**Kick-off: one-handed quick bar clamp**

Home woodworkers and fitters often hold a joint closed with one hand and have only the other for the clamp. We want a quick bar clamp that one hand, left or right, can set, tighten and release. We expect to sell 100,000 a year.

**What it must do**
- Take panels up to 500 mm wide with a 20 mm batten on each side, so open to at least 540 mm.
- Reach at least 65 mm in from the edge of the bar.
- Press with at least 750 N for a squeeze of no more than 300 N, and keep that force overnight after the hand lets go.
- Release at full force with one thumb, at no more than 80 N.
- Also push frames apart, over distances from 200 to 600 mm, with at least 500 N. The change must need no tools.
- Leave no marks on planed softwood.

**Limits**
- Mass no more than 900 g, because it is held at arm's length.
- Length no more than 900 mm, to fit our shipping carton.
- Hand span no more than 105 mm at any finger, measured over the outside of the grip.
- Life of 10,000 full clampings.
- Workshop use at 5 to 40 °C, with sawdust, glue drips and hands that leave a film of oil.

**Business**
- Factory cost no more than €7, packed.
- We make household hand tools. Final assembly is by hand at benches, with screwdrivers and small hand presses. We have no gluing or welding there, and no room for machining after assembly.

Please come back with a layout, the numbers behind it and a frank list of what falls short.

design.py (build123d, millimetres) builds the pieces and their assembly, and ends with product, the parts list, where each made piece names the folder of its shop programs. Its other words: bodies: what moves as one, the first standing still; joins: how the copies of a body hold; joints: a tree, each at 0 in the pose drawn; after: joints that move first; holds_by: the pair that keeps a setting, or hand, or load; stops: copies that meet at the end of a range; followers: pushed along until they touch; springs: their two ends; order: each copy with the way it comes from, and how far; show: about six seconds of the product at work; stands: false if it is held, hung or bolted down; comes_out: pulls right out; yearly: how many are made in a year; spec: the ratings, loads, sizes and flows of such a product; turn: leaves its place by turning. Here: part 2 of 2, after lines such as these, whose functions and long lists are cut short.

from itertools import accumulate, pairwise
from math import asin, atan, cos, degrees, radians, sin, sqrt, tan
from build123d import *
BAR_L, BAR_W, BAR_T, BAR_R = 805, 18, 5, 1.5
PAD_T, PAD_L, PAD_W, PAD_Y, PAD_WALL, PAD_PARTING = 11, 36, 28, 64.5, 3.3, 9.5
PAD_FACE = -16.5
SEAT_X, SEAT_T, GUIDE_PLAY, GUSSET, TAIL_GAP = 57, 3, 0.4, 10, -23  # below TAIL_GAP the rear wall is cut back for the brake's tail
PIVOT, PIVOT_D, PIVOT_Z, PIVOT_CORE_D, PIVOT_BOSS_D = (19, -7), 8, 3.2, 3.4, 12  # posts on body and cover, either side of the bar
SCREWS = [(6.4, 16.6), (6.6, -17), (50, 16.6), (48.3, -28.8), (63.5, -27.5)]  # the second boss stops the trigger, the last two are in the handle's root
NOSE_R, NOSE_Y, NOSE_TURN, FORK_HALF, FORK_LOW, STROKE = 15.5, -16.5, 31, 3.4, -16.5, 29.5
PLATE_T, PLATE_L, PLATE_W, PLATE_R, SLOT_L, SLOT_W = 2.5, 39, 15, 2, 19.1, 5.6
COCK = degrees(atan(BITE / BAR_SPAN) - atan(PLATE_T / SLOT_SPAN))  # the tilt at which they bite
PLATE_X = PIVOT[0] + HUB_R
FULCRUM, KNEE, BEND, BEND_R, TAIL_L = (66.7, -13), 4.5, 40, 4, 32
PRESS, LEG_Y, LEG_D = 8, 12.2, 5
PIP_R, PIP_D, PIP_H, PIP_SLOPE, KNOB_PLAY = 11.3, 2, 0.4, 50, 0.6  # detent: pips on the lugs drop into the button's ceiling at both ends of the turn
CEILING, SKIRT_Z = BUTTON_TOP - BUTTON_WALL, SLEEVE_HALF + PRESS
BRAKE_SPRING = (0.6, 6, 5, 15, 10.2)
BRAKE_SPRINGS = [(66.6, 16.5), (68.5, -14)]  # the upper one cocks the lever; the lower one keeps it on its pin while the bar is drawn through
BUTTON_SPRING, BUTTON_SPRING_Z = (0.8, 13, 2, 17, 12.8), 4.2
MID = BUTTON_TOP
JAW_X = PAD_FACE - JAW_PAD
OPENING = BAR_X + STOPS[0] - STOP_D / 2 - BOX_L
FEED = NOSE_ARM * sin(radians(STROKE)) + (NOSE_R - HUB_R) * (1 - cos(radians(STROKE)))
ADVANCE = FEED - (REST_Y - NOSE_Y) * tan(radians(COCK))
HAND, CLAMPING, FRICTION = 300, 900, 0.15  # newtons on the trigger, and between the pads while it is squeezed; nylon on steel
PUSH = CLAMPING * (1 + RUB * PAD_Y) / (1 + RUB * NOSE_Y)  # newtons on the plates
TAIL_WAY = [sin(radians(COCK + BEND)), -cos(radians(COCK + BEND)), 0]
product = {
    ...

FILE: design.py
    "joints": [
        {"name": "trigger", "type": "hinge", "on": "body", "moves": "trigger", "at": [*PIVOT, MID], "axis": [0, 0, 1], "range": [0, STROKE]},
        {"name": "feed", "type": "slide", "on": "body", "moves": "plates", "at": [PLATE_X, 0, MID], "axis": [1, 0, 0], "range": [0, FEED]},
        {"name": "release", "type": "hinge", "on": "body", "moves": "brake", "at": [*FULCRUM, MID], "axis": [0, 0, -1], "range": [0, COCK]},
        # Only opening needs the release: the bar slips through the brake when it is pushed or pumped shut
        {"name": "opening", "type": "slide", "on": "body", "moves": "bar", "at": [0, 0, MID], "axis": [-1, 0, 0], "range": [0, OPENING],
         "after": {"release": COCK}, "holds_by": ["Brake lever-1", "Bar-1"]},
        # Once off, the jaw also locks on the bar's tail, and the same drive spreads from 160 to 795
        {"name": "jaw off", "type": "slide", "on": "bar", "moves": "jaw", "at": [JAW_X, 0, MID], "axis": [-1, 0, 0], "range": [0, 50],
         "after": {"lock.turn": 90, "press": PRESS}, "comes_out": True, "holds_by": ["Lock pin-1", "Bar-1"]},
        {"name": "press", "type": "slide", "on": "jaw", "moves": "button", "at": [JAW_X, 0, MID], "axis": [0, 0, -1], "range": [0, PRESS], "after": {"lock.turn": 90}},
        # The spring seats the knob on its lugs; it dips as its pips ride out of their notches
        {"name": "lock", "type": "turn-slide", "on": "button", "moves": "knob", "at": [JAW_X, 0, MID + CEILING], "axis": [0, 0, -1], "about": [0, 0, 1],
         "range": {"slide": [0, KNOB_PLAY], "turn": [0, 90]}, "holds_by": ["Lock knob-1", "Jaw button-1"]},
    ],
    "stops": [
        {"joint": "trigger", "at": 0, "between": ["Trigger-1", "Body-1"]}, {"joint": "trigger", "at": STROKE, "between": ["Trigger-1", "Body-1"]},
        {"joint": "feed", "at": 0, "between": ["Drive plate-1", "Body-1"]},
        {"joint": "release", "at": 0, "between": ["Brake lever-1", "Bar-1"]}, {"joint": "release", "at": COCK, "between": ["Brake lever-1", "Body-1"]},
        {"joint": "opening", "at": 0, "between": ["Pad-2", "Pad-1"]}, {"joint": "opening", "at": OPENING, "between": ["Stop pin-1", "Body-1"]},
        {"joint": "press", "at": 0, "between": ["Pin plate-1", "End jaw-1"]}, {"joint": "press", "at": PRESS, "between": ["Jaw button-1", "End jaw-1"]},
        {"joint": "lock.turn", "at": 0, "between": ["Lock knob-1", "Jaw button-1"]}, {"joint": "lock.turn", "at": 90, "between": ["Lock knob-1", "Jaw button-1"]},
    ],
    "followers": [{"joint": "feed", "between": ["Drive plate-1", "Trigger-1"], "toward": -1},
                  {"joint": "lock.slide", "between": ["Lock knob-1", "Jaw button-1"], "toward": -1}],
    "springs": [
        {"copy": "Drive spring-1", "from": ["plates", [PLATE_X + 2 * PLATE_T, 0, MID]], "to": ["body", [SEAT_X, 0, MID]]},
        *[{"copy": f"Brake spring-{k}", "from": ["brake", [x, y, MID]], "to": ["body", [x + BRAKE_SPRING[4], y, MID]]} for k, (x, y) in enumerate(BRAKE_SPRINGS, 1)],
        {"copy": "Button spring-1", "from": ["jaw", [JAW_X, 0, MID + BUTTON_SPRING_Z]], "to": ["knob", [JAW_X, 0, MID + BUTTON_SPRING_Z + BUTTON_SPRING[4]]]},
    ],
    "order": [  # the grips and the pin plate are moulded in place; the springs go in compressed, and the bar with the release held
        {"put": ["Body-1"]},
        {"put": ["Handle grip-1"], "from": [1, 0, 0], "travel": 40},
        {"put": ["Fulcrum pin-1"], "from": [0, 0, -1], "travel": 30},
        {"group": "brake", "steps": [{"put": ["Brake lever-1"]}, {"put": ["Release cap-1"], "from": TAIL_WAY, "travel": 20}]},
        {"put": ["@brake"], "from": [0, 0, -1], "travel": 30},
        {"put": ["Brake spring-1", "Brake spring-2", "Drive spring-1"], "from": [0, 0, -1], "travel": 30},
        {"put": ["Drive plate-2"], "from": [0, 0, -1], "travel": 30},
        {"put": ["Drive plate-1"], "from": [0, 0, -1], "travel": 30},
        {"group": "trigger", "steps": [{"put": ["Trigger-1"]}, {"put": ["Trigger grip-1"], "from": [-1, 0, 0], "travel": 30}]},
        {"put": ["@trigger"], "from": [0, 0, -1], "travel": 30},
        {"put": ["Bar-1"], "from": [1, 0, 0], "travel": 180},
        {"put": ["Cover-1"], "from": [0, 0, -1], "travel": 30},
        {"put": [f"Cover screw-{k + 1}" for k in range(len(SCREWS))], "from": [0, 0, -1], "travel": 20},
        {"put": ["Stop pin-1", "Stop pin-2"], "from": [0, 0, -1], "travel": 20},
        {"put": ["Pad-1"], "from": [0, 1, 0], "travel": 40},
        {"group": "jaw", "steps": [{"put": ["End jaw-1"]}, {"put": ["Pad-2"], "from": [0, 1, 0], "travel": 40}]},
        {"put": ["@jaw"], "from": [-1, 0, 0], "travel": 70},
        {"put": ["Button spring-1"], "from": [0, 0, 1], "travel": 30},
        {"put": ["Lock knob-1"], "from": [0, 0, 1], "travel": 30},
        {"put": ["Jaw button-1"], "from": [0, 0, 1], "travel": 50},
        {"group": "pin", "steps": [{"put": ["Lock pin-1"]}, {"put": ["Pin plate-1"], "from": [0, 0, -1], "travel": 20}]},
        {"put": ["@pin"], "from": [0, 0, -1], "travel": 30},
        {"put": ["Plate screw-1", "Plate screw-2"], "from": [0, 0, -1], "travel": 20},
    ],
    "show": [
        {"move": {"release": COCK}, "seconds": 0.3},
        {"move": {"opening": OPENING / 4}, "seconds": 1.3},
        {"move": {"release": 0}, "seconds": 0.3},
        {"move": {"opening": 3 * ADVANCE}, "seconds": 1.3},
        *[step for k in (2, 1, 0) for step in ({"move": {"trigger": STROKE, "opening": k * ADVANCE}, "seconds": 0.6}, {"move": {"trigger": 0}, "seconds": 0.4})],
    ],
    "stands": False,  # held in one hand, or hanging on the work

    "spec": {
        "size": [BAR_L, None, None], "grams": 800,
        "work": [{"drive": "trigger", "by": "hand", "out": "feed", "travel": FEED, "newtons": PUSH}],
        "loads": [{"joint": "trigger", "newtons": HAND},
                  {"on": "Pad-1", "newtons": CLAMPING, "way": [1, 0, 0], "at": [PAD_FACE, PAD_Y, MID]},
                  {"on": "Pad-2", "newtons": CLAMPING, "way": [-1, 0, 0], "at": [PAD_FACE, PAD_Y, MID]}],
    },
}
